**Product**
A six-axis industrial robot arm that rides on a 10 m floor track.

**Who needs it**
- Machining plants where one robot serves several machines on both sides of an aisle.
- The plant runs the cell itself, in three shifts, and pays for every repair.
- We expect to sell 100 a year.

**Work**
- Payload: 120 kg at the tool flange.
- Reach: 2,700 mm from the base axis to the wrist centre.
- Carriage travel: at least 7.5 m, at 1.5 m/s.
- Joint speeds, from base to tool: 120, 115, 120, 190, 180 and 260°/s.
- The arm must serve all round its base, with no dead sector.
- Repeatability: ±0.1 mm with the carriage at rest.

**Must fit**
- Tool face to ISO 9409-1-125.
- A separate control cabinet: 400 V servo outputs, 24 V for brakes and accessories, RS-485 for the arm's position data, and a resolver input and switch inputs for the track.
- Floor space for the track: 12 m by 1.35 m.
- Plant doors and trucks: no single lift over 6 m long or 1,500 kg.

**Surroundings and safety**
- Indoors, up to 50 °C, with chips and oil mist.
- ISO 10218-1 applies.
- If the control fails at full speed, the carriage and the first three joints must be caught without help from the brakes.

**Upkeep**
- Bearings and drives last 18,000 hours.
- A failed motor is changed without taking off any other part of the arm.

**Cost**
- Selling price under €150,000, without the cabinet.
- Processes and suppliers are open.

---

**1. Turn the payload into joint loads**

120 kg weighs 1,177 N. With the arm stretched out almost level, the flange is about 1,150 + 1,220 + 215 = 2,585 mm ahead of the shoulder (A2), so the payload alone asks 3.0 kN m there. The arm's own weight adds an estimated 4 kN m. At the elbow (A3) the payload acts at 1,435 mm: 1.7 kN m, plus about 0.8 of own weight. At the wrist it acts at 215 mm: 253 N m.

The link stops 5° above level, so reach is 330 + 1,150 × cos 5° + √(115² + 1,220²) = 2,701 mm.

**2. Get a 10 m bed through a 6 m limit**

A one-piece bed would be the stiffest, but is too long to deliver. I split it into two welded halves of 5.25 m. Fishplates join them, dowelled in holes that are reamed once the halves are lined up at the works. A 3,990 mm rail bridges the joint on each side.

The beams are standard 200 × 8 square tubes, on feet 940 mm apart. An 18 kN block load at mid-span sags one by FL³/48EI ≈ 0.04 mm. Standard tube also serves the price.

**3. Carry and drive 1,650 kg**

Carriage, arm and payload weigh about 1,650 kg. Four size 45 ball blocks stand on rails 835 mm apart. A2's peak of 10 kN m, the counterbalance's 5 and the shoulder's offset tip the carriage with up to 17 kN m. The blocks on each rail are 980 mm apart. With the arm out diagonally, that puts 17/2 × √(1/0.835² + 1/0.98²) = 13 kN on a block, and weight adds 4 kN. A block is rated at 78 kN.

A ball screw would have to span the whole travel under a passing carriage. A module 4 rack is supported all along, so it wins. The motor gives 22 N m × 10 / 0.0637 m = 3.5 kN. The 6 kN peak accelerates the carriage at 3.6 m/s².

**4. Put the link arm on one side**

A forked link would need a second shoulder bearing and would straddle the column. Instead the link hangs on the right of the A2 reducer, whose own bearings carry the tilting, and the motor lies on the left. The hollow link also carries the cables.

Base, column and link arm are ductile iron, for cheap stiffness. Forearm, fork and swing head are A356, because their weight loads both A2 and A3.

**5. Help the shoulder with gas pressure**

About 7 kN m would overload a 4,900 N m reducer. A larger one would need a larger motor too. A 63 mm cylinder with a 36 mm rod pulls back instead: 2,099 mm² × 13.9 MPa = 29 kN, at a 180 mm lever, takes off over 5 kN m with the link at its lowest. Over the whole range the drive keeps an estimated 4.2 kN m at most.

**6. Keep wrist motors off the wrist**

Two 9.7 kg motors at the wrist would add about 230 N m to A3. I put them behind the elbow, where they help to balance the forearm. Tube shafts of 35 × 2 mm run forward between jaw couplings rated at 21 N m; the motors peak at 20. Only the small A6 motor sits at the wrist, inside the forearm.

With its coupling that motor is 227 mm long and 96 mm wide. A hatch of 150 × 90 mm, enough for its plugs, would hold it in, so the hatch is 250 × 104 mm. Drawn back, turned level and let down 20 mm, the motor passes 5 mm under the A5 shaft. The opening lies near mid-height and costs the forearm under 5% of its stiffness against sag there. Even if it left only a tenth of the twist stiffness, the payload's 253 N m would move the flange by less than 0.05 mm.

**7. Match each joint's drive**

Torques are in N m. "Motor" is rated torque times ratio, before losses. The static needs of A4 and A5 count the payload alone.

| Joint | Static need | Motor | Reducer | Working rating |
|---|---|---|---|---|
| A1 | none | 4,860 | 4,900 | 3,800 |
| A2 | 4,200 after counterbalance | 5,460 | 4,900 | 4,300 |
| A3 | 2,500 | 4,800 | 3,700 | 3,400 |
| A4 | 253 | 1,260 | 1,100 | 1,000 |
| A5 | 253 | 1,280 | 1,000 | 900 |
| A6 | 0 if centred | 607 | 1,000 | 430 |

A1 works against inertia: 8,000 N m peak / 2,140 kg m² reaches full speed in 0.56 s. At A2 and A3, twelve M16 screws at 100 kN hold 12 × 100 × 0.15 × 0.069 = 12.4 kN m by friction, above both peaks.

Track, A1, A2 and A3 share one motor model, and A5 and A6 one reducer model. That serves the price and the owner's spares shelf.

**8. Turn past a full circle, and still stop**

A fixed stop takes a sector out of the circle. Here a dog pushes a sliding stop up to 58 mm either way along a guide, which allows ±185°. The drive's peak puts 33 kN on it. A steel crush tube behind it stays elastic to 294 mm² × 235 MPa = 69 kN. A full-speed overrun of 4.7 kJ should fold the tube, which is then renewed. But with the drive pushing, even folding at 100 kN takes 4.7 kJ / (100 − 33) kN = 70 mm, and the sliding stop's foot meets the base after 50. A bigger absorber must be worked out before release, and may widen the base.

On the track, ½ × 1,650 × 1.5² = 1,860 J, or 2,460 J with the drive pushing. Each end has two 1,500 J buffers. Polyurethane buffers stop A2 and A3, but at full speed and reach the payload alone brings them ½ × 120 × 5.19² = 1,620 J and ½ × 120 × 3.01² = 540 J, before arm and drive add theirs. Squeezed by half they take an estimated 1,000 and 500 J, so both joints need larger ones before release, without stopping A2 sooner: reach has 1 mm to spare.

**9. Lead cables through moving joints**

The carriage passes between the energy chain's two runs, so the upper one must carry itself over 4.4 m. That calls for steel side bands. In A1's lined bore the wires twist 185° over 530 mm, then run outside the column, through the link arm and round the elbow in conduit.

**Making, at 100 a year**

- Bed: sawn and drilled tube, milled flats and cut plate, welded. No large tooling.
- Base, column, link arm, forearm, fork and swing head: cored sand castings with draft and 3 mm of stock on machined faces. For the three in aluminium, die-casting tools would not pay back.
- Shafts, pins, gland and bearing sleeves: turned. Spur gears and shaft seats are ground.
- Guards, tray and brackets: laser cut and bent.
- Wrist housing: turned from 6061 bar, which saves a pattern.
- Bought: motors, reducers, rails, racks, bearings, belts, mitre gears, accumulators, seals, buffers and chain.

**Assembly**

1. Weld and paint the halves, join them, ream and dowel the splice.
2. Fit rails, racks, tray, blocks, carriage, end stops, guards and chain.
3. Join base, A1 reducer and column, and bolt them to the carriage.
4. Add the link arm with its two reducers, then the forearm.
5. Pin in the counterbalance.
6. Build the wrist on a bench and bolt it to the forearm.
7. Push in the rear motors with their shafts; the front couplings plug together.
8. Lay the harness, close the covers, fill the oil and master the axes.

For service, the rear motors draw out backward, those of A2 and A3 to the left, and A6's through its hatch, where a 200 mm key reaches its four screws from behind. Each motor holds its joint's only brake. If a wrist motor fails, the first three joints still lower the tool onto a stand for 300 kg, which comes with the robot; the tool is strapped to it before the motor is taken out. A2 and A3 need locks before release. These must hold 4.2 and 2.5 kN m, against falling or springing up, wherever a failed motor has left the arm; their seats on the castings are to be worked out. The belts lie dry behind screwed covers. Fork pockets on the base let a truck lift the arm.

**Check against the brief**

The changes needed before release are not yet in the model: it still has A1's small crush tube and the small A2 and A3 buffers, and it lacks the A2 and A3 locks and the service stand.

- Payload: to be tested. A3 to A6 have torque in hand, but A2 has 4.2 of 4.3 kN m in use, on estimated weights: the sum must be redone with weighed parts. The load is counted at the flange face; one further out needs derating.
- Reach: met, 2,701 mm.
- Track: met, 10 m of rail, 8.5 m of travel, and 1.5 m/s at 2,250 motor rpm.
- Speeds: within the motors' limits for single joints, but not shown under load until the voltage is worked out (see Cabinet). The closest is A6, at 5,840 of 6,000 rpm. Turning A4 also winds A5 and A6, so some combined moves will be slower.
- All-round service: met, 370°.
- Repeatability: to be tested.
- Tool face: met, with eleven M10 threads and a 10 H7 pin hole on a 125 mm circle, and an 80 H7 bore.
- Cabinet: every lead has its output or input there. The motors generate 352 V at most; the drop in windings and cables under load comes on top, and is still to be worked out against the 400 V.
- Floor space: met, 10.6 m with the chain's bend at the end of travel, by 1.19 m.
- Lifts: length met, 5.26 m. Masses of about 1,100 kg for a bed half and 1,070 kg for the arm are estimates, to be weighed.
- 50 °C: the cylinder reaches an estimated 207 bar at 55 °C, under a 315 bar rupture disc. The motors' torque in that heat must be had from their maker, as A2 has little to spare. The whole robot is to be tested.
- Chips and mist: to be tested. Guards cover the rails, and the blocks have wipers.
- Control failure: missed for A1, A2 and A3, whose tube and buffers are too small; to be tested on the track. The track's buffers take 3,000 J against 2,460, but the jolt on the arm, A1's new absorber and full-speed stops of A2 and A3 need trials.
- ISO 10218-1: missed until the stops of A1, A2 and A3 hold at full speed and load, which takes the larger absorber and buffers. The rest needs a risk assessment and tests.
- 18,000 hours: the belt bearings reach an estimated 22,000 at a mean quarter of top speed. The lives of track blocks, rack, motor bearings and the wrist's other bearings, gears and belts have yet to be calculated. The reducers are to be tested.
- Motor change: missed for A2 and A3, which nothing holds safely until they have their locks. Met for A1 and the track. Not yet met for the wrist: its motors come out freely, A6's (227 × 96 mm with its coupling) by a hatch of 250 × 104 mm, but they need the stand, which has yet to be designed.
- Price: not costed; bought parts, castings and labour must be priced and added up. Shared drives, standard tube and sand casting serve it.

design.py (build123d, millimetres) builds the pieces and their assembly, and ends with product, the parts list, where each made piece names the folder of its shop programs. Its other words: bodies: what moves as one, the first standing still; joins: how the copies of a body hold; joints: a tree, each at 0 in the pose drawn; stops: copies that meet at the end of a range; loops: pins that close a linkage; couples: gears, screws, belts and cables; followers: pushed along until they touch; order: each copy with the way it comes from, and how far; show: about six seconds of the product at work; stands: false if it is held, hung or bolted down; mounted: what a wall, door or bench holds; pushed: stays until it is moved on; carries: the load of its use; yearly: how many are made in a year; spec: the ratings, loads, sizes and flows of such a product; drives: what moves each axis; tools: tool points with their payload; harnesses: wires and cables with their ends, holds and runs, cut to length; tolerances: datums, sizes and fits that matter, by piece. Part 1 of 6:

FILE: design.py
import math
from bisect import bisect
from collections import defaultdict, namedtuple
from contextlib import contextmanager
from functools import cache
from itertools import accumulate

from build123d import *


RIGHT, LEFT, FRONT, BACK, UP, DOWN = (1, 0, 0), (-1, 0, 0), (0, 1, 0), (0, -1, 0), (0, 0, 1), (0, 0, -1)
SIDES = (-1, 1)
CUT = Mode.SUBTRACT
PITCH = {3: 0.5, 4: 0.7, 5: 0.8, 6: 1, 8: 1.25, 10: 1.5, 12: 1.75, 14: 1.5, 16: 2, 18: 1.5, 20: 2.5, 24: 3, 25: 1.5, 36: 4}  # ISO 261; M14 and M18 are ISO 9974 ports, M25 is an EN 60423 entry
TAP_DRILL = {3: 2.5, 4: 3.3, 5: 4.2, 6: 5, 8: 6.8, 10: 8.5, 12: 10.2, 14: 12.5, 16: 14, 18: 16.5, 20: 17.5, 24: 21, 25: 23.5, 36: 32}
CLEARANCE = {3: 3.4, 4: 4.5, 5: 5.5, 6: 6.6, 8: 9, 10: 11, 12: 13.5, 16: 17.5, 20: 22, 24: 26}  # ISO 273, medium
CAP_HEAD = {3: (5.5, 2.5), 4: (7, 3), 5: (8.5, 4), 6: (10, 5), 8: (13, 6), 10: (16, 8), 12: (18, 10), 16: (24, 14), 20: (30, 17)}  # ISO 4762: head, key
KEY = {12: (4, 4, 2.5, 1.8), 15: (5, 5, 3, 2.3), 19: (6, 6, 3.5, 2.8), 20: (6, 6, 3.5, 2.8), 25: (5, 5, 3, 2.3), 32: (10, 8, 5, 3.3), 40: (6, 6, 3.5, 2.8), 45: (14, 9, 5.5, 3.8)}  # DIN 6885 keys by shaft: width, height, depth in shaft and hub; the hollow 25 and 40 take smaller ones
WASHER = {10: (20, 2, 10.5), 16: (30, 3, 17)}  # ISO 7089: across, thick, bore
SPIGOT = 0.02  # what the h6 spigots of motors and reducers lack; their seats are H7
CORD, CORD_GROOVE = 3, 2  # square foam cord, and the depth of its groove: it is squeezed by a third

# A pattern of like holes: mouths, the way into the metal, size, depth, and how they are made.
Holes = namedtuple("Holes", "at way d depth kind through", defaults=("drilled", False))
# A milled round face or seat: middles of its floors, the way it opens, size, height, the hole already there, lead-in.
Seat = namedtuple("Seat", "at way d high inner lead", defaults=(0, 0))


def clear(at, way, m, depth):
    return Holes(at, way, CLEARANCE[m], depth, "drilled", True)


def tapped(at, way, m, depth, through=False):
    return Holes(at, way, m, depth, "tapped", through)


def reamed(at, way, d, depth, through=False):
    return Holes(at, way, d, depth, "reamed", through)


def polar(r, angle, centre=(0, 0)):
    return centre[0] + r * math.cos(math.radians(angle)), centre[1] + r * math.sin(math.radians(angle))


def circle(pcd, count, centre=(0, 0), first=None):
    """A bolt circle, by default straddling the centre lines."""
    return [polar(pcd / 2, (180 / count if first is None else first) + 360 * k / count, centre) for k in range(count)]


def corners(du, dv, centre=(0, 0)):
    return [(centre[0] + i * du / 2, centre[1] + j * dv / 2) for i in SIDES for j in SIDES]


def oblong(u0, u1, v0, v1, r=0):
    return [(u0, v0, r), (u1, v0, r), (u1, v1, r), (u0, v1, r)]


def centred(wide, long, r=0):
    return oblong(-wide / 2, wide / 2, -long / 2, long / 2, r)


def mirrored(half):
    return half + [(-p[0], *p[1:]) for p in reversed(half)]


def sleeve(d, z0, z1, bore=0, edge=0):
    """The half section of a plain round piece, its edges broken."""
    r, b = d / 2, bore / 2
    outer = [(r - edge, z0), (r, z0 + edge), (r, z1 - edge), (r - edge, z1)] if edge else [(r, z0), (r, z1)]
    return outer + ([(b + edge, z1), (b, z1 - edge), (b, z0 + edge), (b + edge, z0)] if edge and bore else [(b, z1), (b, z0)])


def at_x(x, spots):
    return [(x, y, z) for y, z in spots]


def at_y(y, spots):
    return [(x, y, z) for x, z in spots]


def at_z(z, spots):
    return [(x, y, z) for x, y in spots]


# Axes
FOOT_Z = 380  # floor to the robot's foot
A2_UP, A2_AHEAD = 645, 330
LINK = 1150
ELBOW = 115  # A3 to A4
FOREARM = 1220  # A3 to the wrist centre
HAND = 215  # wrist centre to the tool flange

# Servo motors: flange, bolt circle, screws, pilot, shaft and its length; lengths of stator and brake; brake across; cap across and long; flange thick; sockets high
Motor = namedtuple("Motor", "flange pcd screw pilot shaft reach stator brake rear cap tail plate socket")
MAIN_MOTOR = Motor(190, 215, 12, 180, 32, 58, 140, 85, 145, 96, 10, 14, 40)  # IEC 60072 FF215
REAR_MOTOR = Motor(125, 145, 8, 110, 19, 36, 120, 62, 125, 100, 18, 12, 22)
HAND_MOTOR = Motor(96, 100, 6, 80, 19, 36, 105, 52, 96, 76, 13, 10, 22)  # IEC 60072 FF100
MOTOR_LID, MOTOR_SEAM = 9, 1.5  # the end cover, and the seams at both ends of the brake housing
SOCKET_D, SOCKET_OUT = 26, 26  # M23 swivel socket: across, and from its swivel to its mouth

# Cycloidal reducers, from the carrier's face: diameters of barrel, flange and pilot; flange from and to; length; main bearings' section
# and width; case screws (size, circle, count); carrier screws (size, circle, count); bore
Reducer = namedtuple("Reducer", "barrel flange pilot back seat length race wide case_screws carrier_screws bore ratio")
A1_GEAR = Reducer(410, 472, 400, 36, 127, 135, 20, 24, (12, 438, 24), (16, 290, 16), 86, 32)
A2_GEAR = Reducer(330, 382, 320, 55, 103, 148, 18, 24, (12, 354, 24), (16, 138, 12), 60, 249)
A3_GEAR = Reducer(280, 324, 272, 43, 93, 115, 15, 18, (12, 302, 16), (16, 138, 12), 60, 219)
A4_GEAR = Reducer(210, 252, 218, 30, 50, 70, 10, 11, (8, 236, 16), (8, 120, 12), 41, 59)
HAND_GEAR = Reducer(156, 190, 150, 14, 34, 60, 10, 10, (8, 172, 12), (10, 90, 12), 29, 59)
A1_MODULE, A1_TEETH = 2, (20, 138)  # offset input stage of A1
SUN_MODULE, SUN_TEETH = 1.5, 16  # input gears of A2 and A3
INPUT_GEAR_LOCK = tapped([(-25, 0, 12)], RIGHT, 6, 10, True)  # on the dry side of the shaft seal
DISC_GAP = 1  # between a reducer's two cycloidal discs
CARRIER_PILOT = 100  # recess in the main carriers' faces, 6 deep
HAND_PILOT, HAND_PIN, HAND_PINS = 50, (8, 10), circle(66, 2, first=15)  # the hand reducer's recess; its H7 pin holes, across and deep, and their places
DIAMOND_PIN, DIAMOND_PULLER = (8.015, 20, 7.98, 2.5), tapped([(0, 0, 0)], UP, 4, 5)  # shank, length, head, and the head's lands
PIN_SOCKET = (HAND_PIN[0], DIAMOND_PIN[1] - HAND_PIN[1] + 0.3)  # the hole that its head slides into, whose floor keeps it in its seat
FLANGE_SCREWS = circle(100, 12)  # the hand reducer's outer circle, M8
GAUGE_AT, SEAL_AT = 8.5, 11  # mastering cartridge and lip seal, from the carrier's face
STOCK = 3  # machining stock on castings
EDGE_BREAK, SHEET_BREAK = 0.5, 0.3  # on the cut edges that a hand meets: milled, and brushed on long sheet pieces


def case_spots(gear, centre=(0, 0)):
    _, pcd, count = gear.case_screws
    if gear is A4_GEAR:  # above and below the fork, where a key passes it
        return [polar(pcd / 2, side * (37.5 + 15 * k), centre) for side in SIDES for k in range(count // 2)]
    return circle(pcd, count, centre, 0 if gear is A1_GEAR else None)


def carrier_spots(gear, centre=(0, 0)):
    return circle(*gear.carrier_screws[1:], centre, 0 if gear is HAND_GEAR else None)


K5, N7, H7 = 0.01, 0.01, 0.01  # a journal's excess in its bearing or hub, what a bearing's tight seat lacks, and the play in a sliding seat
BEARINGS = {6001: (12, 28, 8), 6002: (15, 32, 9), 6004: (20, 42, 12), 6005: (25, 47, 12), 6010: (50, 80, 16), 6204: (20, 47, 14), 6302: (15, 42, 13)}  # ISO 15: bore, outside, width


# Base frame, from the middle of its foot
FOOT = 754
FOOT_PLATE = (14, 32)  # underside and top of the plate between the feet
FOOT_TOP = 34
BASE_GATE = 285  # where the gate is milled off the right edge
BASE_TOP = 220
BASE_CONE = [(258, 32), (246, 62), (230, 95), (212, 160), (198, 212), (195, BASE_TOP + STOCK)]
BASE_ROOM = [(240, 0), (238, 32), (228, 62), (212, 95), (188, 182, 12)]
BOX_HALF, BOX_BACK, BOX_FRONT, BOX_TOP = (190, 177), -405, -286, 312  # connector box
BOX_INSIDE, PASSAGE = BOX_FRONT - 18, (-130, 130, 42, 120)  # the box's front wall, and the harness's way from there into the base
BOX_WINDOW = (-150, 150, 40, 288)
BOX_COVER = (-168, 168, 16, 310)
BOX_SCREWS = [(x, z) for x in (-160, 160) for z in (27, 299)]
CLIP_PAD_X = -252
FOOT_BOLTS = corners(640, 670) + corners(640, 510)  # eight M24
FOOT_PINS = [(265, 340), (-265, -340)]
POCKET_X = 320  # middle of a fork pocket
POCKET_SCREWS = corners(70, 590)
SCALLOP = (26, 50)  # in the A1 reducer's case, for each screw's head: wide, high
DOG_R, DOG_DOWN = 246, 22  # A1's stop dog fills the front scallop, and hangs below it
LEDGE, LEDGE_INSIDE = (186, 231), -176  # carries A1's stop between cone and connector box: half width and top; its face inside the base
SLIDER_GUIDE, SLIDER_AT = (290, 62.8, 43), (0, -227, 146)  # let into a trough of the ledge: long, wide, high
SLIDER_FLOOR, SLIDER_ROOM, SLIDER_SLOT, SLIDER_PLAY = 14, (38, 18), 28, 0.2  # the guide's T-slot: its floor, its undercut wide and high, its mouth, the play a side
SLIDER_LONG, SLIDER_NECK, SLIDER_NOSE, SLIDER_TRAVEL = 96, 12, (40, 94), 58  # A1's trailing stop; its neck high; its nose square and high
SLIDER_BUFFER, CRUSH_TUBE, CRUSH_Z, CRUSH_STUD = 10, (40, 35, 68), 211, (10, 14)  # buffer thick; tube outside, bore and length; its height; its stud
ABUTMENT_X = SLIDER_NOSE[0] / 2 + SLIDER_TRAVEL + SLIDER_BUFFER + CRUSH_TUBE[2]
CRUSH_SECTION = [(0, -CRUSH_STUD[1]), (4, -CRUSH_STUD[1]), (5, 1 - CRUSH_STUD[1]), (5, -3), (3.9, -3), (3.9, 0), (CRUSH_TUBE[0] / 2, 0), (CRUSH_TUBE[0] / 2, CRUSH_TUBE[2]),
                 (CRUSH_TUBE[1] / 2 + 0.3, CRUSH_TUBE[2]), (CRUSH_TUBE[1] / 2, CRUSH_TUBE[2] - 0.3), (CRUSH_TUBE[1] / 2, 3), (0, 3)]
SLIDER_SEAT = [(x, y + SLIDER_AT[1], r) for x, y, r in centred(2 * ABUTMENT_X, SLIDER_GUIDE[1] + 0.2, 10.5)]
SLIDER_SCREWS = [(side * x, 0) for side in SIDES for x in (70, 105)]
SLIDER_HEADS, SLIDER_HOLES = Seat(at_z(SLIDER_FLOOR - 8.5, SLIDER_SCREWS), UP, 14, 8.5), clear(at_z(0, SLIDER_SCREWS), UP, 8, SLIDER_FLOOR)
DOG_HEAD, DOG_HOLE = Seat([(0, 0, 12 - DOG_DOWN)], DOWN, 19, 12), clear([(0, 0, -DOG_DOWN)], UP, 12, DOG_DOWN + SCALLOP[1])
BASE_SEATS = {"under": [Seat(at_z(BASE_TOP - 35, carrier_spots(A1_GEAR)), DOWN, 28, STOCK + 1)],
              "top": [Seat([(0, 0, BASE_TOP - 39)], UP, 72, 47, 60), Seat([(0, 0, BASE_TOP - 25)], UP, 80, 30, 72, 1)]}
BASE_HOLES = {"foot": clear(at_z(FOOT_TOP + STOCK, FOOT_BOLTS), DOWN, 24, FOOT_TOP + 2 * STOCK),
              "pins": reamed(at_z(0, FOOT_PINS), UP, 20, FOOT_TOP, True),
              "pockets": tapped([(side * POCKET_X + x, y, FOOT_TOP) for side in SIDES for x, y in POCKET_SCREWS], DOWN, 12, 23),
              "gear": clear(at_z(BASE_TOP, carrier_spots(A1_GEAR)), DOWN, 16, 35),
              "cover": tapped(at_y(BOX_BACK, BOX_SCREWS), FRONT, 6, 14),
              "spare entries": tapped([(side * 130, -355, BOX_TOP) for side in SIDES], DOWN, 25, BOX_TOP - BOX_WINDOW[3] + 5, True),  # for a dress pack's leads
              "clip": tapped([(CLIP_PAD_X, 0, 118)], RIGHT, 8, 11),
              "inner clip": tapped([(0, -205, PASSAGE[3])], UP, 8, 11),
              "stop": tapped([(x, y + SLIDER_AT[1], SLIDER_AT[2]) for x, y in SLIDER_SCREWS], DOWN, 8, 16),
              **{name: tapped([(side * (ABUTMENT_X + 25), SLIDER_AT[1], CRUSH_Z)], (-side, 0, 0), CRUSH_STUD[0], 25, True) for name, side in zip(("left abutment", "right abutment"), SIDES)},
              "earth": tapped([(x, BOX_INSIDE, 240) for x in (20, 60, 100, 125)], FRONT, 6, 10)}

# Rotating column, from the middle of its underside
COLUMN_Z = BASE_TOP + A1_GEAR.seat
SHOULDER = (A2_AHEAD, A2_UP - COLUMN_Z)
COLUMN_FOOT = 41
HULL = [(30, -232, 232, -232, 232, 2, 2), (52, -262, 238, -226, 216, 2.1, 2), (75, -305, 255, -222, 190, 2.3, 2.1), (103, -365, 305, -220, 160, 2.6, 2.2),
        (143, -425, 380, -217, 155, 2.8, 2.3), (191, -470, 465, -212, 155, 2.8, 2.4), (233, -490, 484, -205, 155, 2.8, 2.4), (281, -498, 484, -198, 155, 2.8, 2.4),
        (345, -490, 484, -188, 155, 2.8, 2.4)]
SHEER = [(-520, 280), (-140, 280, 600), (170, 335), (520, 335), (520, 360), (-520, 360)]  # the rim rises toward the cowl
HULL_WALL = 16
CHEEK_X = 163  # the straight right side
CHEEK = [(-170, 34), (-250, 66, 30), (-480, 191), (-480, 276), (150, 276), (390, 110), (390, 44, 14), (180, 34)]
CHIN = [(235, 48), (385, 56, 14), (405, 128), (235, 128)]  # ties the cheek's bow into the hull under A2
CHEEK_PAD, CHEEK_PAD_X = (-330, -262, 76, 105, 4), 46  # on the slope beside the lower rear window
TAIL = (-496, -400, 189, 283, 14)
TAIL_X = 212
TAIL_PIN = (-440, 228)
TUB_FLOOR, TUB_FRONT = 75, 115
TUB = [(-225, TUB_FLOOR, 20), (-385, 165, 20), (-385, 340), (TUB_FRONT, 340), (TUB_FRONT, TUB_FLOOR, 12)]
COWL = [(180, -18, 8), (179, -60), (172, -123), (166, -200)]
COWL_MOUTH = [(-112, 488), (-175, 383, 60), (-188, 300, 60), (-188, 100), (-230, 100), (-230, 488)]
COWL_HOLLOW = [(105, 84), (170, 84, 30), (285, 130, 8), (285, 200), (200, 275), (105, 275)]
BOW_HOLLOW = [(105, 78), (200, 63), (262, 63, 6), (262, 80, 6), (215, 95), (150, 134, 15), (105, 134)]
STOP_HOLLOW = [(105, 78), (200, 63), (232, 63, 4), (140, 134, 15), (105, 134)]
TAIL_HOLLOW = [(-370, 265), (-476, 265, 10), (-476, 210, 10), (-370, 152)]
PLINTH_HOLLOW = [(-72, 40), (-140, 40), (-140, 56), (-165, 56), (-228, 78, 8), (-228, 116, 8), (-72, 116, 8)]
COWL_WINDOW = (-180, -80, 162, 222, 16)  # for the A2 motor's leads
REAR_WINDOWS = [[(-128, 262, 8), (-60, 262, 14), (-52, 200, 14), (-120, 174, 8)], [(-150, 78, 6), (-128, 114, 20), (-60, 154, 60), (-8, 157, 5), (-8, 78, 5)]]
A1_MOTOR_AT, A1_MOTOR_Z = (50, -math.sqrt((A1_MODULE * sum(A1_TEETH) / 2) ** 2 - 50 ** 2)), 156
A2_FACE_X, A2_MOTOR_X = 2, -33
FRONT_BUFFER, FRONT_BUFFER_AT, FRONT_STOP = (63, 40), (200, 232, 25), 87  # across and high; its seat on the link arm, right of the folded wrist; the angle at which it meets the anvil
ANVIL_FACE = [polar(r, -FRONT_STOP, polar(FRONT_BUFFER_AT[2] - FRONT_BUFFER[1], 90 - FRONT_STOP, SHOULDER)) for r in (200, 280)]
ANVIL, ANVIL_X = [(140, 30, 8), (335, 30), (335, 97), (235, 97, 8)], 234
BACK_STOP = [(-110, 350), (213.5, 97.5), *ANVIL_FACE, (520, ANVIL_FACE[1][1]), (520, 350)]  # the faces that the link arm's buffers meet
CONVERTER_AT, CONVERTER_Z = (-122, 20), 80
CONVERTER_FEET = corners(70, 156)
RISER_HOLDER, TUB_HOLDER, SIDE_HOLDER = (-26, TUB_FRONT, 310), (-85, -175, CONVERTER_Z), (235, -40, 58)
EARTH_STUDS_X, EARTH_STUDS_Z = -226, (90, 116)
EAR_SCREWS = [(-70, -258), (70, -258)]
COLUMN_SEATS = {"under": [Seat([(0, 0, 0)], DOWN, 590, STOCK, 372), Seat([(0, 0, 9)], DOWN, A1_GEAR.pilot, 9, 372, 1), Seat([(0, 0, 48)], DOWN, 120, 12, 70, 0.5)],
                "top": [Seat([(*A1_MOTOR_AT, A1_MOTOR_Z - 5)], UP, MAIN_MOTOR.pilot, 5), Seat([(*A1_MOTOR_AT, 86)], UP, 58, 65), Seat([(*A1_MOTOR_AT, A1_MOTOR_Z - 22)], UP, 72, 17, 58, 1),
                        Seat([(0, 0, 44)], UP, 84, 36, 70), Seat([(0, 0, CONVERTER_Z - 11)], UP, 100, 11, 84, 1)],
                "left": [Seat([(A2_MOTOR_X, *SHOULDER)], LEFT, 256, STOCK + 1), Seat([(A2_MOTOR_X + 5, *SHOULDER)], LEFT, MAIN_MOTOR.pilot, 5, 0, 1), Seat([(11, *SHOULDER)], LEFT, 58, 39),
                         Seat([(A2_MOTOR_X + 22, *SHOULDER)], LEFT, 72, 17, 58, 1), Seat(at_x(A2_MOTOR_X + 21, carrier_spots(A2_GEAR, SHOULDER)), LEFT, 26, 16)],
                "right": [Seat([(TAIL_X, *TAIL_PIN)], RIGHT, 160, STOCK + 1), Seat([(TAIL_X - 90, *TAIL_PIN)], RIGHT, 40, 90, 0, 1)]}
COLUMN_PADS = [(-46, 146, -246, -54, A1_MOTOR_Z, 22), (-168, -76, -68, 108, CONVERTER_Z, 22), (-62, 62, -53, 96, CONVERTER_Z, 20), (-100, -70, -190, -160, CONVERTER_Z, 12)]  # milled flat at that height
PLINTH_WEBS = [(110, CHEEK_X, -240, -60, A1_MOTOR_Z, 0), (-40, 56, -90, -30, CONVERTER_Z, 0)]  # tie the A1 motor's plinth to the cheek and to the seal's pad
COLUMN_HOLES = {"A1 gear": tapped(at_z(0, case_spots(A1_GEAR)), UP, 12, 23),
                "A1 motor": tapped(at_z(A1_MOTOR_Z, circle(MAIN_MOTOR.pcd, 4, A1_MOTOR_AT)), DOWN, 12, 24),
                "A2 gear": clear(at_x(A2_FACE_X, carrier_spots(A2_GEAR, SHOULDER)), LEFT, 16, 14),
                "A2 motor": tapped(at_x(A2_MOTOR_X, circle(MAIN_MOTOR.pcd, 4, SHOULDER)), RIGHT, 12, 24),
                "converter": tapped([(CONVERTER_AT[0] + x, CONVERTER_AT[1] + y, CONVERTER_Z) for x, y in CONVERTER_FEET], DOWN, 5, 12),
                "riser": tapped([RISER_HOLDER], FRONT, 8, 11),
                "tub holder": tapped([TUB_HOLDER], DOWN, 8, 11),
                "bond": tapped([(60, TUB_FRONT, 170)], FRONT, 6, 10),
                "side holder": tapped([SIDE_HOLDER], LEFT, 8, 11),
                "earth": tapped([(EARTH_STUDS_X, 0, z) for z in EARTH_STUDS_Z], RIGHT, 10, 12),
                "ear": tapped(at_z(0, EAR_SCREWS), UP, 8, 18),
                "pin lock": tapped([(140, TAIL_PIN[0], TAIL[3])], DOWN, 10, 37, True),
                "oil": tapped([(35, 72, CONVERTER_Z)], DOWN, 14, 35, True)}

# Link arm, from A2 in the robot's middle plane
LINK_PARTING = 240
LINK_SHAPE = [(-194, 30, 160, 258), (-180, 80, 126, 266), (-150, 128, 112, 278), (-100, 170, 109, 298), (-60, 188, 109, 316), (0, 197, 109, 344), (65, 194, 109, 365), (150, 186, 109, 383),
              (195, 180, 112, 388), (229, 175, 136, 392), (265, 169, 155, 395), (325, 160, 172, 397), (415, 148, 182, 399), (535, 136, 192, 400), (675, 127, 200, 400), (800, 126, 204, 397),
              (904, 133, 204, 392), (960, 141, 204, 382), (1013, 150, 204, 364), (1068, 160, 204, 341), (1150, 169, 204, 313), (1220, 154, 204, 294), (1270, 119, 204, 280),
              (1303, 73, 207, 271), (1318, 25, 218, 264)]  # height, half width, inner and outer side
LINK_ROWS = [(z, -half, half, x0, x1, 3.6, 2.8) for z, half, x0, x1 in LINK_SHAPE]
LINK_TIP = LINK_SHAPE[-1][0] - 4  # the gate is milled off there
LINK_WALL = 17
LINK_HUB_X, LINK_HEAD_X = A2_FACE_X + A2_GEAR.seat, 200
LINK_HUB_FLOOR, LINK_HEAD_FLOOR = 183, 244
ROD_PIN = (-190, 20)
ROD_LUG = (170, 315, 62)  # from, to, radius
ROD_SLOT = [(-330, 170), (-262, 180), (-135, 40, 45), (-125, -150), (-330, -150)]
BUFFER_PAD_Y, BUFFER_X, BUFFER_SCREWS = 200, 150, (80, 130)  # the rear buffer rail stands clear of the column until A2 has left its range
FRONT_LUG = [(165, FRONT_BUFFER_AT[2]), (264, FRONT_BUFFER_AT[2], 4), (264, FRONT_BUFFER_AT[2] + 26, 20), (165, 145)]
FRONT_LUG_X = FRONT_BUFFER_AT[0] - 33  # its inner side, which the wrist's fork passes
HOLDER_BOSS = 12  # keeps the holders' threads well clear of the oil
LINK_HOLDERS = [(LINK_HUB_FLOOR + HOLDER_BOSS, 0, 40), (LINK_HEAD_FLOOR + HOLDER_BOSS, 0, LINK)]
LINK_PLUGS = [*at_x(LINK_HUB_FLOOR, [(10, -130), (-60, 45)]), *at_x(LINK_HEAD_FLOOR, [(-45, LINK - 90), (-55, LINK + 60)])]  # drain and filler of A2 and of A3
ROD_LOCK_X, ROD_LOCK_ANGLE = 193, 135
LINK_RIDGE = (4, 14)  # along the parting: high, wide
LINK_FLAT = [(410, 822), (381, 840), (381, 890), (410, 908)]  # seat of a dress pack's strap
LINK_BOSS_X, LINK_BOSSES = 402, corners(90, 150, (0, 526))
LINK_SEATS = {"inner": [Seat([(LINK_HUB_X, 0, 0)], LEFT, 386, STOCK, 312), Seat([(LINK_HUB_X + 48, 0, 0)], LEFT, A2_GEAR.pilot, 48, 310, 1),
                        Seat([(LINK_HEAD_X, 0, LINK)], LEFT, 330, STOCK, 264), Seat([(LINK_HEAD_X + 25, 0, LINK)], LEFT, A3_GEAR.pilot, 25, 262, 1)],
              "outer": [Seat([(ROD_LUG[1] - STOCK, *ROD_PIN)], RIGHT, 56, 36), Seat([(ROD_LUG[0] - 1, *ROD_PIN)], RIGHT, 40, 143, 0, 1)]}
LINK_HOLES = {"A2 gear": tapped(at_x(LINK_HUB_X, case_spots(A2_GEAR)), RIGHT, 12, 26),
              "A3 gear": tapped(at_x(LINK_HEAD_X, case_spots(A3_GEAR, (0, LINK))), RIGHT, 12, 26),
              "rear buffer": tapped([(BUFFER_X, -BUFFER_PAD_Y, z) for z in BUFFER_SCREWS], FRONT, 8, 14),
              "front buffer": tapped([FRONT_BUFFER_AT], UP, 10, 20),
              "dress pack": tapped(at_x(LINK_BOSS_X, LINK_BOSSES), LEFT, 8, 11),
              "holders": tapped(LINK_HOLDERS, LEFT, 8, 11),
              "bond": tapped([(LINK_HUB_FLOOR, 55, 25)], LEFT, 6, 10),
              "pin lock": tapped([(ROD_LOCK_X, *polar(ROD_LUG[2], ROD_LOCK_ANGLE, ROD_PIN))], (0, *polar(-1, ROD_LOCK_ANGLE)), 10, 44, True),
              "A2 oil": tapped(LINK_PLUGS[:2], LEFT, 14, 30, True),
              "A3 oil": tapped(LINK_PLUGS[2:], LEFT, 14, 19, True)}

# Forearm, from A3 in the robot's middle plane
ARM_BACK, ARM_FRONT = -150, 740
ARM_ROWS = [(ARM_BACK - STOCK, 95, 236, -131, 131, 9, 9), (-115, 92, 236, -133, 130, 8, 8), (-60, 72, 236, -145, 124, 5, 5), (0, 25, 237, -158, 118, 4, 3.8), (70, -28, 237, -166, 116, 3.4, 3.2),
            (150, -46, 237, -168, 116, 3, 3), (260, -38, 237, -160, 118, 2.7, 2.7), (400, -18, 237, -138, 120, 2.3, 2.3), (540, -8, 238, -124, 123, 2, 2), (660, -9, 239, -124, 124, 2, 2),
            (ARM_FRONT + STOCK, -12, 242, -127, 127, 2, 2)]
ARM_WALL = 12
A3_FACE_X, A3_MOTOR_X = LINK_HEAD_X - A3_GEAR.seat, 58
ELBOW_R = 138
ELBOW_MOUTH = [(30, -150), (14, -10, 200), (-30, 75, 60), (-30, 150), (-200, 150), (-200, -150)]
SPUR_MODULE, SPUR_TEETH = 1.5, (30, 80)
REAR_MOTOR_X = 65
REAR_MOTOR_UP = math.sqrt((SPUR_MODULE * sum(SPUR_TEETH) / 2) ** 2 - REAR_MOTOR_X ** 2)
REAR_SHAFTS = [(side * REAR_MOTOR_X, ELBOW + REAR_MOTOR_UP) for side in SIDES]
REAR_SWIVEL = {"A4": -22, "A5": 0}  # of the sockets, so that the plugs draw off past the elbow
STOP_BUFFER, STOP_BUFFER_R, STOP_BUFFER_X = (50, 30), 196, 145  # across and high
STOP_ANGLES, STOP_LUG_X = (-4.5, 51.5), 186  # where the tab meets the buffers; the right side of their lug


def on_lug(side, r, inset=0):
    """A point of the lug's lower (-1) or upper face, or so far inside it."""
    angle = STOP_ANGLES[side > 0]
    return polar(STOP_BUFFER[1] + inset, angle - side * 90, polar(r, angle))


STOP_LUG = [(*on_lug(-1, 169), 3), (*on_lug(-1, 226), 6), (*polar(240, sum(STOP_ANGLES) / 2), 60), (*on_lug(1, 260), 10), (*on_lug(1, 169), 3), (*polar(173, sum(STOP_ANGLES) / 2), 60)]
STOP_LUG_HOLLOW = [(*on_lug(side, r, 36), 6) for side, r in ((-1, 174), (-1, 204), (1, 218), (1, 174))]
TAB_ROOM, TAB_WAY = 164, (205, 127.5)  # radius that the stop tab's screw heads sweep; radius and side of the tab's own way
ARM_BOND = (92, 490, 95)
ARM_HOLDERS = [(88, 190, 95), (88, 410, 95), (0, -25, 143)]
LOAD_PAD = (-50, 50, -120, -20, 257)
CONDUIT_INLET, INLET_SCREWS = (124, 274, 122), 46
CONDUIT_OUTLET = (-172, 190, 95)
LEAD_SLOT = [(-158, 70), (-158, 97), (-120, 124), (-96, 108), (-124, 78)]  # for the rear motors' leads
HATCH_X, HATCH_AT, HATCH = -142, (565, ELBOW - 20), (250, 104)  # the A6 motor leaves by it, turned level, below A5's connecting shaft
HATCH_SCREWS = corners(HATCH[0] + 12, HATCH[1] + 12, HATCH_AT)
ELBOW_RIM = (138, 364)  # the free part of the A3 face's rim, whose edge is broken
ARM_PILOT, ARM_PIN_R = 212, 117  # they centre and clock the wrist
ARM_SEATS = {"left": [Seat([(A3_MOTOR_X, 0, 0)], LEFT, 252, STOCK + 1), Seat([(A3_MOTOR_X + 5, 0, 0)], LEFT, MAIN_MOTOR.pilot, 5, 0, 1), Seat([(A3_FACE_X + 9, 0, 0)], LEFT, 58, 53),
                      Seat([(A3_MOTOR_X + 22, 0, 0)], LEFT, 72, 17, 58, 1), Seat(at_x(A3_MOTOR_X + 25, carrier_spots(A3_GEAR)), LEFT, 31, 22)],
             "front": [Seat([(0, ARM_FRONT, ELBOW)], FRONT, 260, STOCK + 1, 204), Seat([(0, ARM_FRONT - 11, ELBOW)], FRONT, ARM_PILOT, 11, 204, 1)],
             "back": [Seat([(0, ARM_BACK, 166)], BACK, 300, STOCK + 1), Seat(at_y(ARM_BACK + 6, REAR_SHAFTS), BACK, REAR_MOTOR.pilot, 6, 90, 1)]}
ARM_HOLES = {"A3 gear": clear(at_x(A3_FACE_X, carrier_spots(A3_GEAR)), LEFT, 16, 24),
             "A3 motor": tapped(at_x(A3_MOTOR_X, circle(MAIN_MOTOR.pcd, 4)), RIGHT, 12, 24),
             "rear motors": tapped(at_y(ARM_BACK, [p for c in REAR_SHAFTS for p in circle(REAR_MOTOR.pcd, 4, c)]), FRONT, 8, 16),
             "wrist": tapped(at_y(ARM_FRONT, [p for k, p in enumerate(case_spots(A4_GEAR, (0, ELBOW))) if k % 8 not in (2, 5)]), BACK, 8, 18),
             "wrist pin": reamed([(-ARM_PIN_R, ARM_FRONT, ELBOW)], BACK, *HAND_PIN),
             "load pad": tapped(at_z(LOAD_PAD[4], corners(70, 70, (0, -70))), DOWN, 10, 18),
             "bond": tapped([ARM_BOND], RIGHT, 6, 10),
             "hatch": tapped(at_x(HATCH_X, HATCH_SCREWS), RIGHT, 5, 11),
             **{name: tapped([(STOP_BUFFER_X, *on_lug(side, STOP_BUFFER_R))], (0, *polar(1, angle - side * 90)), 10, 20) for name, side, angle in zip(("lower buffer", "upper buffer"), SIDES, STOP_ANGLES)},
             "side holders": tapped(ARM_HOLDERS[:2], RIGHT, 8, 11),
             "top holder": tapped([(*ARM_HOLDERS[2][:2], ARM_HOLDERS[2][2] - 20)], UP, 8, 20, True),
             "inlet": Holes([CONDUIT_INLET], LEFT, 40, 26, "drilled", True),
             "inlet flange": tapped(at_x(CONDUIT_INLET[0], corners(INLET_SCREWS, INLET_SCREWS, CONDUIT_INLET[1:])), LEFT, 5, 10),
             "outlet": Holes([CONDUIT_OUTLET], RIGHT, 40, 30, "drilled", True),
             "outlet flange": tapped(at_x(CONDUIT_OUTLET[0], corners(INLET_SCREWS, INLET_SCREWS, CONDUIT_OUTLET[1:])), RIGHT, 5, 8)}


# Track
SECTION = 5040  # machined length of each of the bed's two welded halves
OVERHANG = 210  # the beams run on so far at the outer ends, and carry the end stops
BEAM_LONG = SECTION + OVERHANG
GUARD_LONG = BEAM_LONG // 3
TRAVEL = (-400, 8100)
CARRIAGE = (-465, 465, -580, 720)
CARRIAGE_T = 40
BED_START = CARRIAGE[2] + TRAVEL[0] - 140
BED_MIDDLE = BED_START + SECTION
BAY = SECTION // 6  # between cross members, and one length of rack
STRIP = 2 * BAY  # one length of rail pad, rack bar or tray
BEAM, BEAM_WALL, BEAM_R = 200, 8, 20  # EN 10219
BEAM_X, BEAM_Z = 395, 63
BEAM_TOP, BEAM_SIDE = BEAM_Z + BEAM, BEAM_X + BEAM // 2
CAP_T = 5
MEMBER, MEMBER_WALL, MEMBER_R, MEMBER_TOP = 120, 10, 15, 200
MEMBER_HALF = BEAM_X - BEAM // 2
END_MEMBER = 60  # from a beam's end
SPLICE_FOOT = 275  # from the splice to the feet beside it, with room to weld between gusset and splice pad
LEVEL_X = 545
FLOOR_PAD = (100, 240, 28)
FLOOR_PAD_HOLES = {"tie": tapped([(0, 0, FLOOR_PAD[2])], DOWN, 20, FLOOR_PAD[2], True), "anchors": clear([(0, side * 100, 18) for side in SIDES], DOWN, 16, 18)}
FLOOR_PAD_STEP = (60, 18)  # the anchor lugs begin there, and are so thick
SOLE = [(-190, -80), (36, -80), (50, -66), (50, 66), (36, 80), (-190, 80)]  # from the levelling bolt
SOLE_T = BEAM_Z - FLOOR_PAD[2]
SOLE_HOLE = tapped([(0, 0, SOLE_T)], DOWN, 36, SOLE_T, True)
GUSSET, GUSSET_T, GUSSET_Y = [(-10, 0), (88, 0), (88, 6), (15, 47), (-10, 47)], 15, 50
LEVEL_BOLT = (115, 55, 23, 21)  # shank, across flats, head, bore
LEVEL_THREAD = tapped([(0, 0, -LEVEL_BOLT[0])], UP, 36, 90)
SPLICE_Z, SPLICE_LONG, SPLICE_T = (100, 223), 160, (20, 15)
SPLICE_SCREWS = (-40, 40)
FISHPLATE_HOLES = clear([(side * SPLICE_LONG / 2 + x, 0, 0) for side in SIDES for x in SPLICE_SCREWS], UP, 16, SPLICE_T[1])
SPLICE_HOLES = tapped([(x, 0, SPLICE_T[0]) for x in SPLICE_SCREWS], DOWN, 16, SPLICE_T[0], True)
SPLICE_PIN, SPLICE_PINS = (12, 32), (-38, 38)  # ISO 8734; reamed through plate and pad once the halves are lined up at the works
SPLICE_PIN_HOLES = reamed([(0, z, SPLICE_T[0]) for z in SPLICE_PINS], DOWN, SPLICE_PIN[0], SPLICE_T[0], True)
FISHPLATE_PIN_HOLES = reamed([(side * SPLICE_LONG / 2, z, SPLICE_T[1]) for side in SIDES for z in SPLICE_PINS], DOWN, SPLICE_PIN[0], SPLICE_T[1], True)
RAIL_X, RAIL_Z, RAIL_LONG, RAIL_PITCH = 417.5, 277, 10000, 105  # ISO 12090-1, size 45
MIDDLE_RAIL = 38 * RAIL_PITCH  # it bridges the bed's splice
END_RAIL = (RAIL_LONG - MIDDLE_RAIL) // 2
RAIL = [(22.5, 0), (22.5, 9), (15, 16), (15, 20), (22.5, 27), (22.5, 32), (17, 38)]
RAIL_SEAT = 23  # under the screw heads
RAIL_SCREWS = {long: [(0, RAIL_PITCH * (k + 0.5)) for k in range(long // RAIL_PITCH)] for long in (MIDDLE_RAIL, END_RAIL)}
BLOCK = (86, 139, 70, 9.5)  # wide, long, top and underside above the rail's seat
BLOCK_Y = (-420, 560)
BLOCK_HOLES = tapped(at_z(BLOCK[2], corners(60, 60)), DOWN, 12, 17, True)
PAD = (-40.5, 29.5, RAIL_Z - BEAM_TOP, 19)  # sides from the rail's middle, seat, shoulder
PAD_HOLES = tapped([(0, RAIL_PITCH * (k + 0.5) - BAY, PAD[2]) for k in range(STRIP // RAIL_PITCH)], DOWN, 12, PAD[2], True)
RACK_MODULE, RACK_PITCH, PINION_TEETH = 4, 40 / 3, 30
RACK_HELIX = math.degrees(math.acos(math.pi * RACK_MODULE / RACK_PITCH))
RACK_BACK, RACK_LINE, RACK_Z, RACK_HIGH = 15, 50, 227, 39
RACK_SCREWS = [(28, (k - 1.5) * BAY / 4) for k in range(4)]
RACK_BAR = (-15, 45, 32)
RACK_BAR_HOLES = tapped([(x, y + side * BAY / 2, RACK_Z - MEMBER_TOP) for side in SIDES for x, y in RACK_SCREWS], DOWN, 10, RACK_Z - MEMBER_TOP, True)
PINION_R = RACK_PITCH * PINION_TEETH / 2 / math.pi
PINION_Z = (222, 271)
DRIVE_AT = (RACK_LINE + PINION_R, 600)
DRIVE_PLATE = (228, 35, 100)  # across, thick, bore
DRIVE_SCREWS, GEARBOX_SCREWS = circle(196, 6), circle(126, 8)
DRIVE_SEATS = [Seat(at_z(-DRIVE_PLATE[1] + 10, GEARBOX_SCREWS), DOWN, 15, 10)]
DRIVE_HOLES = [Holes(at_z(-DRIVE_PLATE[1], DRIVE_SCREWS), UP, 13, DRIVE_PLATE[1], through=True), clear(at_z(10 - DRIVE_PLATE[1], GEARBOX_SCREWS), UP, 8, DRIVE_PLATE[1] - 10)]  # the wide holes set the mesh
NOZZLE_ANGLE = 300  # round the pinion
NOZZLE_HOLE = tapped([(*polar(84, NOZZLE_ANGLE), -DRIVE_PLATE[1])], UP, 8, 11)
GEARBOX_TOP = 100
GEARBOX_END_HOLE = tapped([(0, 0, PINION_Z[0] - FOOT_Z + CARRIAGE_T)], UP, 16, 28)  # DIN 332
GEARBOX_HOLES = [tapped(at_z(0, GEARBOX_SCREWS), UP, 8, 16, True), tapped(at_z(GEARBOX_TOP, circle(MAIN_MOTOR.pcd, 4)), DOWN, 12, 24, True)]
CARRIAGE_Z = FOOT_Z - CARRIAGE_T
CARRIAGE_CORNER, DRIVE_WINDOW = 6, 160
CARRIAGE_BLANK = 45  # stress-relieved plate; its top is faced for the robot's feet
BLOCK_REBATE = RAIL_Z + BLOCK[2] - CARRIAGE_Z
BLOCK_SHOULDERS = (BLOCK[0] / 2 - RAIL_X, RAIL_X - BLOCK[0] / 2 - 14.5)  # the left blocks lie against theirs; the right one leaves room to slide the pinion into mesh
BLOCK_SCREWS = [(side * RAIL_X + x, at + y) for side in SIDES for at in BLOCK_Y for x, y, _ in BLOCK_HOLES.at]
CHAIN_X, CHAIN_WIDE, CHAIN_THICK, CHAIN_Z = -150, 200, 60, (223, 691)
END_BUFFER = (63, 125, 100, 22)  # hydraulic: across, length of its body, stroke, cap
CHAIN_END, CHAIN_LOOP = -620, -730 + (TRAVEL[0] - END_BUFFER[2]) / 2
CHAIN_ANCHOR = BED_START + 5.5 * BAY  # the cross member under its fixed end
CHAIN_FIXED, CHAIN_WALLS, CHAIN_CLAMP = CHAIN_ANCHOR - 40, (12, 5), 20
CHAIN_RUNS = (CHAIN_Z[0] + CHAIN_THICK / 2, CHAIN_Z[1] - CHAIN_THICK / 2)
CHAIN_CABLES = {"signals": (-79, 11.7), "track": (-61, 13), "earth": (-34, 6.1), "A5": (-23, 10), "A4": (-10, 10), "A3": (5, 14.5), "A2": (23, 14.5), "A1": (41, 14.5),
                "A6": (56, 10), "data": (80, 4.6)}  # each has its own lane between separators: place across the chain, diameter
TRACK_BUNDLE = 21  # the track's four cables on the carriage
CHAIN_SCREWS = corners(160, 40)
CHAIN_HOLES = tapped([(x, CHAIN_END - 35 + y, CHAIN_Z[1]) for x, y in CHAIN_SCREWS], DOWN, 8, 11, True)
MAST_T, MAST_TOP_T = 12, 10
MAST = [(-470, 0), (-470, 30), (-590, CHAIN_Z[1] - FOOT_Z), (-720, CHAIN_Z[1] - FOOT_Z), (-720, 255), (-630, 130, 60), (-630, -48), (CARRIAGE[2] - 1, -48), (CARRIAGE[2] - 1, 0)]
MAST_INSIDE = CHAIN_WIDE / 2 + 2
MAST_FOOT_Y, MAST_SCREWS = -515, corners(140, 40)
MAST_FOOT_HOLES, MAST_TOP_HOLES = clear(at_z(0, MAST_SCREWS), UP, 10, MAST_T), clear(at_z(0, CHAIN_SCREWS), UP, 8, MAST_TOP_T)
LIMIT_X, LIMIT_Y = 272, 380
LIMIT_T, LIMIT_DOWN = 4, 108
LIMIT_LINE = [(-34, -LIMIT_T / 2), (LIMIT_T / 2, -LIMIT_T / 2), (LIMIT_T / 2, -LIMIT_DOWN)]
LIMIT_SCREWS = [(side * 15, -50) for side in SIDES]
LIMIT_HOLES = tapped(at_x(LIMIT_T, LIMIT_SCREWS), RIGHT, 5, 10, True)
PUMP_AT, PUMP_SCREWS = (-130, 660), [(-55, 0), (55, 0)]
CABLE_HOLES, CARRIAGE_HOLDER = [(255, 520), (-130, 545)], (-150, 430)
TIE_MOUNTS = [(-130, 400), (-350, 100), (-350, -190), (190, 300), (350, 100), (350, -190)]
FOOT_PIN = (20.02, 50, 19.96, 6)  # DIN 6321: shank, length, head, and the lands of the flat-sided one
CARRIAGE_SEATS = [Seat(at_z(CARRIAGE_T - 13, BLOCK_SCREWS), UP, 20, 13)]
CARRIAGE_HOLES = {"blocks": clear(at_z(CARRIAGE_T, BLOCK_SCREWS), DOWN, 12, CARRIAGE_T),
                  "foot": tapped(at_z(CARRIAGE_T, FOOT_BOLTS), DOWN, 24, CARRIAGE_T, True),
                  "pins": reamed(at_z(CARRIAGE_T, FOOT_PINS), DOWN, 20, FOOT_PIN[1] / 2),
                  "drive": tapped([(DRIVE_AT[0] + x, DRIVE_AT[1] + y, 0) for x, y in DRIVE_SCREWS], UP, 10, 18),
                  "mast": tapped([(CHAIN_X + x, MAST_FOOT_Y + y, CARRIAGE_T) for x, y in MAST_SCREWS], DOWN, 10, 16),
                  "limit": tapped([(LIMIT_X - 20, LIMIT_Y + y, 0) for y, _ in LIMIT_SCREWS], UP, 6, 14),
                  "pump": tapped([(PUMP_AT[0] + x, PUMP_AT[1] + y, CARRIAGE_T) for x, y in PUMP_SCREWS], DOWN, 8, 18),
                  "cables": Holes(at_z(CARRIAGE_T, CABLE_HOLES), DOWN, 25, CARRIAGE_T, through=True),
                  "holder": tapped(at_z(CARRIAGE_T, [CARRIAGE_HOLDER]), DOWN, 8, 11),
                  "ties": tapped(at_z(0, TIE_MOUNTS), UP, 6, 10)}
STOP_X = 165
STOP_BASE = (200, 110, 15)
STOP_T = 35
STOP = [(100, 0), (100, 28), (70, 28), (70, 149), (52, 167)]  # half of the upright
STOP_SCREWS = [(x, side * 36) for x in (-80, 0, 80) for side in SIDES]
STOP_BASE_HOLES = clear(at_z(0, STOP_SCREWS), UP, 10, STOP_BASE[2])
STOP_BUFFERS = [(side * 35, 135) for side in SIDES]
STOP_HOLES = tapped(at_z(STOP_T, STOP_BUFFERS), DOWN, 10, STOP_T, True)
SHEET, STRAP_T = 3, 5  # guards and tray, and the straps between guards
GUARD = [(BEAM_SIDE + SHEET / 2, 224), (BEAM_SIDE + SHEET / 2, 395), (386, 395)]  # middle of the sheet
GUARD_SCREW_Z, GUARD_SCREWS = 234, (-700, 0, 700)
STRAP_SCREWS = [(457, -15), (425, 15)]  # from the joint between two guards
TRAY = [(-294, 250), (-280, 250), (-280, MEMBER_TOP + SHEET / 2), (-27, MEMBER_TOP + SHEET / 2), (-27, 282), (57, 282)]
TRAY_SCREWS = [(x, side * BAY / 2 + y) for side in SIDES for x, y in [(0, 0), *CHAIN_SCREWS * (side > 0)]]
RIB, RIB_T = [(4, 0), (24, 0), (24, -2), (2, -24), (0, -24), (0, -4)], 3
STRAP_HOLES = tapped([(x - 441, y, STRAP_T) for x, y in STRAP_SCREWS], DOWN, 5, STRAP_T, True)
BEAM_HOLES = tapped([(BEAM / 2, k * GUARD_LONG + y, GUARD_SCREW_Z - BEAM_Z - BEAM / 2) for k in (-1, 0, 1) for y in GUARD_SCREWS], LEFT, 6, BEAM_WALL, True)
MEMBER_HOLES = tapped([(CHAIN_X, 0, MEMBER / 2)], DOWN, 8, MEMBER_WALL, True)
ANCHOR_HOLES = tapped([(CHAIN_X + x, y, MEMBER / 2) for x, y in CHAIN_SCREWS], DOWN, 8, MEMBER_WALL, True)
END_MEMBER_HOLES = tapped([(STOP_X + x, y, MEMBER / 2) for x, y in STOP_SCREWS], DOWN, 10, MEMBER_WALL, True)
BED_EARTH = tapped([(200, 0, MEMBER / 2)], DOWN, 6, MEMBER_WALL, True)
CAM, CAM_RAMP = (18, 200, 20), (20, 7)  # thick, long, high; length and rise of its ramps
LIMIT_ROLLER = (12, -115)  # across, and its axle from the carriage's underside: the cams lift it by 4
# Fork pockets, from the middle of the strap's underside
POCKET_T, POCKET_BEND, POCKET_HALF = 15, 25, 400
POCKET_NECK, POCKET_FRAME, POCKET_WINDOW = 113, (223, 59, 186), (172, 86, 159)  # wide, from, to
POCKET_LINE = mirrored([(POCKET_T / 2 - POCKET_HALF, POCKET_FRAME[2]), (POCKET_T / 2 - POCKET_HALF, POCKET_T / 2)])
POCKET_HOLES = [clear(at_z(0, POCKET_SCREWS), UP, 12, POCKET_T), Holes([(0, y, 0) for x, y in FOOT_BOLTS if x > 0], UP, 50, POCKET_T, through=True)]  # the large ones clear the foot bolts' heads


# Fittings of the main axes
CABLE_TUBE = (80, 72, 235)  # outside, bore, length

CABLE_TUBE_SECTION = sleeve(CABLE_TUBE[0] + 0.08, 0, CABLE_TUBE[2], CABLE_TUBE[1], 1)
LINER_BORE, LINER_LONG = 60, 256  # the liner hangs in the cable tube by its collar and ends below the base's bore, flared at both ends
LINER_SECTION = [(33.5, -LINER_LONG), (35.3, -LINER_LONG), (35.8, 0.5 - LINER_LONG), (35.8, -31), (CABLE_TUBE[1] / 2 + 0.045, -30), (CABLE_TUBE[1] / 2 + 0.045, 0), (39.5, 0), (39.5, 9), (38.5, 10),
                 (36, 10), (32, 6), (LINER_BORE / 2, -2), (LINER_BORE / 2, 10 - LINER_LONG), (31.5, 3 - LINER_LONG)]
VESSEL = (58, 53)  # oil expansion vessel: across, and its middle above the case
BUFFER_BAR = (30, 100)
STOP_TAB = (140.5, 200, 7, 20)  # radii, half angle, thick; the reducer's barrel sets the inner edge
STOP_EARS = (168, 41)  # radius, half angle
STOP_TAB_SCREWS = [polar(A3_GEAR.case_screws[1] / 2, k * 180 / A3_GEAR.case_screws[2]) for k in (-3, -1, 1, 3)]
STOP_TAB_HOLES = Holes(at_z(STOP_TAB[3], STOP_TAB_SCREWS), DOWN, 12.5, STOP_TAB[3], through=True)


# Counterbalance, along its axis from the rear pin
BALANCER_X = 236
BALANCER_SPAN = (A2_AHEAD + ROD_PIN[0] - TAIL_PIN[0], SHOULDER[1] + ROD_PIN[1] - TAIL_PIN[1])
BALANCER_LONG, BALANCER_ROLL = math.hypot(*BALANCER_SPAN), 8
PIVOT, BUSH = 40, (47, 20)  # ISO 3245 needle bush HK 4020, two in each eye: outside, length
PIVOT_PULLER = tapped([(0, 0, 6)], DOWN, 10, 18)
PIVOT_GROOVE = 36  # takes the set screw's tip
PIVOT_PIN = [(0, -135), (PIVOT / 2 - 1, -135), (PIVOT / 2 - 0.015, -134), (PIVOT / 2 - 0.015, -124.5), (PIVOT_GROOVE / 2, -124.5), (PIVOT_GROOVE / 2, -113.5), (PIVOT / 2 - 0.015, -113.5),
             (PIVOT / 2 - 0.015, 0), (27, 0), (27, 5), (26, 6), (0, 6)]
CYLINDER_EYE = (120, 46, 55)  # across, thick, flat
EYE_HALF = [(BUSH[0] / 2, CYLINDER_EYE[1] / 2 - 1), (BUSH[0] / 2 + 1, CYLINDER_EYE[1] / 2), (CYLINDER_EYE[0] / 2 - 4, CYLINDER_EYE[1] / 2), (CYLINDER_EYE[0] / 2 - 1, CYLINDER_EYE[1] / 2 - 3),
            (CYLINDER_EYE[0] / 2 - 1, 2.5), (CYLINDER_EYE[0] / 2, 1.5)]  # bevelled, with a bead round its middle
EYE_SECTION = [*[(r, -z) for r, z in EYE_HALF], *reversed(EYE_HALF)]
BORE, BARREL, BARREL_ENDS = 63, 78, (76, 372)
BARREL_SECTION = sleeve(BARREL - 0.03, *BARREL_ENDS, BORE, 1)
CYLINDER_BASE = [(0, CYLINDER_EYE[2]), (42, CYLINDER_EYE[2]), (44, CYLINDER_EYE[2] + 2), (44, BARREL_ENDS[0] - 2), (42, BARREL_ENDS[0]), (BORE / 2 - 0.05, BARREL_ENDS[0]),
                 (BORE / 2 - 0.05, BARREL_ENDS[0] + 3), (BORE / 2 - 1, BARREL_ENDS[0] + 4), (0, BARREL_ENDS[0] + 4)]
BREATHER = tapped([(0, -44, 65)], FRONT, 10, 10)  # on the underside, between the two welds
BREATHER_WAYS = [Holes(BREATHER.at, FRONT, 6, 28), Holes([(0, -20, BARREL_ENDS[0] + 4)], DOWN, 5, 14)]
MANIFOLD_WIDE, MANIFOLD_ENDS = 90, (320, 440)
PORT, PORT_SPLAY = (68, 335), 30  # middle of an accumulator's face; its lean from the axis
MANIFOLD = [polar(-30, PORT_SPLAY, PORT), polar(24, PORT_SPLAY, PORT), (polar(24, PORT_SPLAY, PORT)[0], 385), (56, MANIFOLD_ENDS[1])]  # half, seen from the side
PORT_WAYS = [(0, *polar(1, 90 + side * PORT_SPLAY)) for side in SIDES]
SIDE_PORTS = [(-MANIFOLD_WIDE / 2, side * polar(58, 90 + PORT_SPLAY, PORT)[0], polar(58, 90 + PORT_SPLAY, PORT)[1]) for side in SIDES]
FILL_PORT = (0, MANIFOLD[1][0], 369)  # on top, where the air gathers
GLAND_SCREWS = circle(86, 4)
MANIFOLD_SEATS = [Seat([(0, 0, BARREL_ENDS[1])], DOWN, BARREL, BARREL_ENDS[1] - MANIFOLD_ENDS[0], 0, 1), Seat([(0, 0, BARREL_ENDS[1] - 1)], UP, BORE, MANIFOLD_ENDS[1] - BARREL_ENDS[1] + 1, 0, 1)]
MANIFOLD_HOLES = [tapped(at_z(MANIFOLD_ENDS[1], GLAND_SCREWS), DOWN, 10, 22), tapped(SIDE_PORTS, RIGHT, 14, 13), Holes(SIDE_PORTS, RIGHT, 4, MANIFOLD_WIDE / 2),
                  *[h for side, way in zip(SIDES, PORT_WAYS) for h in (tapped([(0, side * PORT[0], PORT[1])], way, 18, 13), Holes([(0, side * PORT[0], PORT[1])], way, 8, 82, through=True))],
                  tapped([FILL_PORT], BACK, 14, 13), Holes([FILL_PORT], BACK, 4, 40)]
ROD, ROD_ENDS, ROD_THREAD = 36, (140, 515), (24, 30)
ROD_CHROME = 0.025  # the rod is ground so much under size a side, and plated to 35.96, f7
GUIDE_RING, GUIDE_RING_AT, GLAND_LAND = (39, 9.5), (-24, -14.3), ROD / 2 + 0.1  # guide tape: outside and width; its groove. The rod runs in it, clear of the iron
ROD_HALF = [(0, -ROD_THREAD[1]), (10, -ROD_THREAD[1]), (12, 2 - ROD_THREAD[1]), (12, -6), (9.8, -6), (9.8, 0), (ROD / 2 - 1, 0), (ROD / 2 - 0.02 - ROD_CHROME, 3)]  # from a shoulder
ROD_SECTION = [(r, ROD_ENDS[0] + z) for r, z in ROD_HALF] + [(r, ROD_ENDS[1] - z) for r, z in reversed(ROD_HALF)]
ROD_THREADS = [tapped([(0, 0, end + side * ROD_THREAD[1])], (0, 0, -side), ROD_THREAD[0], ROD_THREAD[1] - 6) for side, end in zip(SIDES, ROD_ENDS)]
PISTON = [(0, -52), (BORE / 2 - 1, -52), (BORE / 2 - 0.04, -51), (BORE / 2 - 0.04, -14), (BORE / 2 - 5, -14), (BORE / 2 - 5, -6.8), (BORE / 2 - 0.04, -6.8), (BORE / 2 - 0.04, -1), (BORE / 2 - 1, 0), (0, 0)]
PISTON_HOLE = tapped([(0, 0, 0)], DOWN, ROD_THREAD[0], 32)  # blind, so that no oil passes along the thread
GLAND = [(GLAND_LAND, -32), (BORE / 2 - 1, -32), (BORE / 2 - 0.02, -31), (BORE / 2 - 0.02, -26), (BORE / 2 - 2.4, -26), (BORE / 2 - 2.4, -22), (BORE / 2 - 0.02, -22), (BORE / 2 - 0.02, 0), (54, 0), (54, 15), (53, 16),
         (GLAND_LAND + 1, 16), (GLAND_LAND, 15), (GLAND_LAND, 13.5), (ROD / 2 + 4, 13.5), (ROD / 2 + 4, 9.5), (GLAND_LAND, 9.5), (GLAND_LAND, 2), (ROD / 2 + 5, 2), (ROD / 2 + 5, -6), (GLAND_LAND, -6),
         (GLAND_LAND, GUIDE_RING_AT[1]), (GUIDE_RING[0] / 2, GUIDE_RING_AT[1]), (GUIDE_RING[0] / 2, GUIDE_RING_AT[0]), (GLAND_LAND, GUIDE_RING_AT[0])]  # from the manifold's face
GLAND_HOLES = clear(at_z(16, GLAND_SCREWS), DOWN, 10, 16)
ROD_EYE = (76, 40, 44)  # across, thick, width of its shank
ROD_EYE_HOLE = tapped([(ROD_ENDS[1] - BALANCER_LONG, 0, 0)], RIGHT, ROD_THREAD[0], 52, True)
ACCUMULATOR = (125, 100, 68)  # across; its middle from the port; half its length
GAUGE = (63, 19, 82)  # across; its axis from the port; its back from the port


# In-line wrist, along the forearm from the wrist centre
FORK_BACK = -285
CARTRIDGE_SEAT, PINION_SEAT, TUBE_SEAT, TRUNNION_SEAT, PULLEY_SEAT, HEAVY_SEAT = (BEARINGS[number][1] - N7 for number in (6002, 6004, 6005, 6010, 6204, 6302))
PILOT_BORE = BEARINGS[6001][1] + H7
HOUSING = (ARM_FRONT - FOREARM - 10, ARM_FRONT - FOREARM, -408, FORK_BACK - A4_GEAR.seat)  # motor face, flange face, floor, front
INNER_SEAL, INNER_SEAL_AT, PINION_SEAL, PINION_SEAL_AT = (24, 35, 7), HOUSING[2] - 22, (20, 38, 7), HOUSING[0] + 14  # DIN 3760: shaft, outside, width
HOUSING_SECTION = [(HAND_MOTOR.pilot / 2 + 1, HOUSING[0]), (ARM_PILOT / 2 - 1, HOUSING[0]), (ARM_PILOT / 2 - 0.03, HOUSING[0] + 1), (ARM_PILOT / 2 - 0.03, HOUSING[1]), (A4_GEAR.flange / 2 - 1, HOUSING[1]),
                   (A4_GEAR.flange / 2, HOUSING[1] + 1), (A4_GEAR.flange / 2, HOUSING[3] - 1), (A4_GEAR.flange / 2 - 1, HOUSING[3]), (A4_GEAR.pilot / 2 + 1, HOUSING[3]), (A4_GEAR.pilot / 2, HOUSING[3] - 1),
                   (A4_GEAR.pilot / 2, HOUSING[2]), (24, HOUSING[2]), (TUBE_SEAT / 2, HOUSING[2] - 0.5), (TUBE_SEAT / 2, HOUSING[2] - 12), (21, HOUSING[2] - 12), (21, HOUSING[2] - 13), (INNER_SEAL[1] / 2 + 0.5, HOUSING[2] - 13),
                   (INNER_SEAL[1] / 2, HOUSING[2] - 14), (INNER_SEAL[1] / 2, INNER_SEAL_AT), (15, INNER_SEAL_AT), (15, INNER_SEAL_AT - 2), (21, INNER_SEAL_AT - 2), (21, HOUSING[0] + 5), (HAND_MOTOR.pilot / 2, HOUSING[0] + 5),
                   (HAND_MOTOR.pilot / 2, HOUSING[0] + 1)]
PINION_SPOTS = [(side * REAR_MOTOR_X, REAR_MOTOR_UP) for side in SIDES]
HAND_MOTOR_TURN = -30  # brings its sockets behind the hatch, below A5's connecting shaft
LONG_SCREWS, SHORT_SCREWS = ([p for k, p in enumerate(case_spots(A4_GEAR)) if (k % 8 in (2, 5)) == short] for short in (False, True))
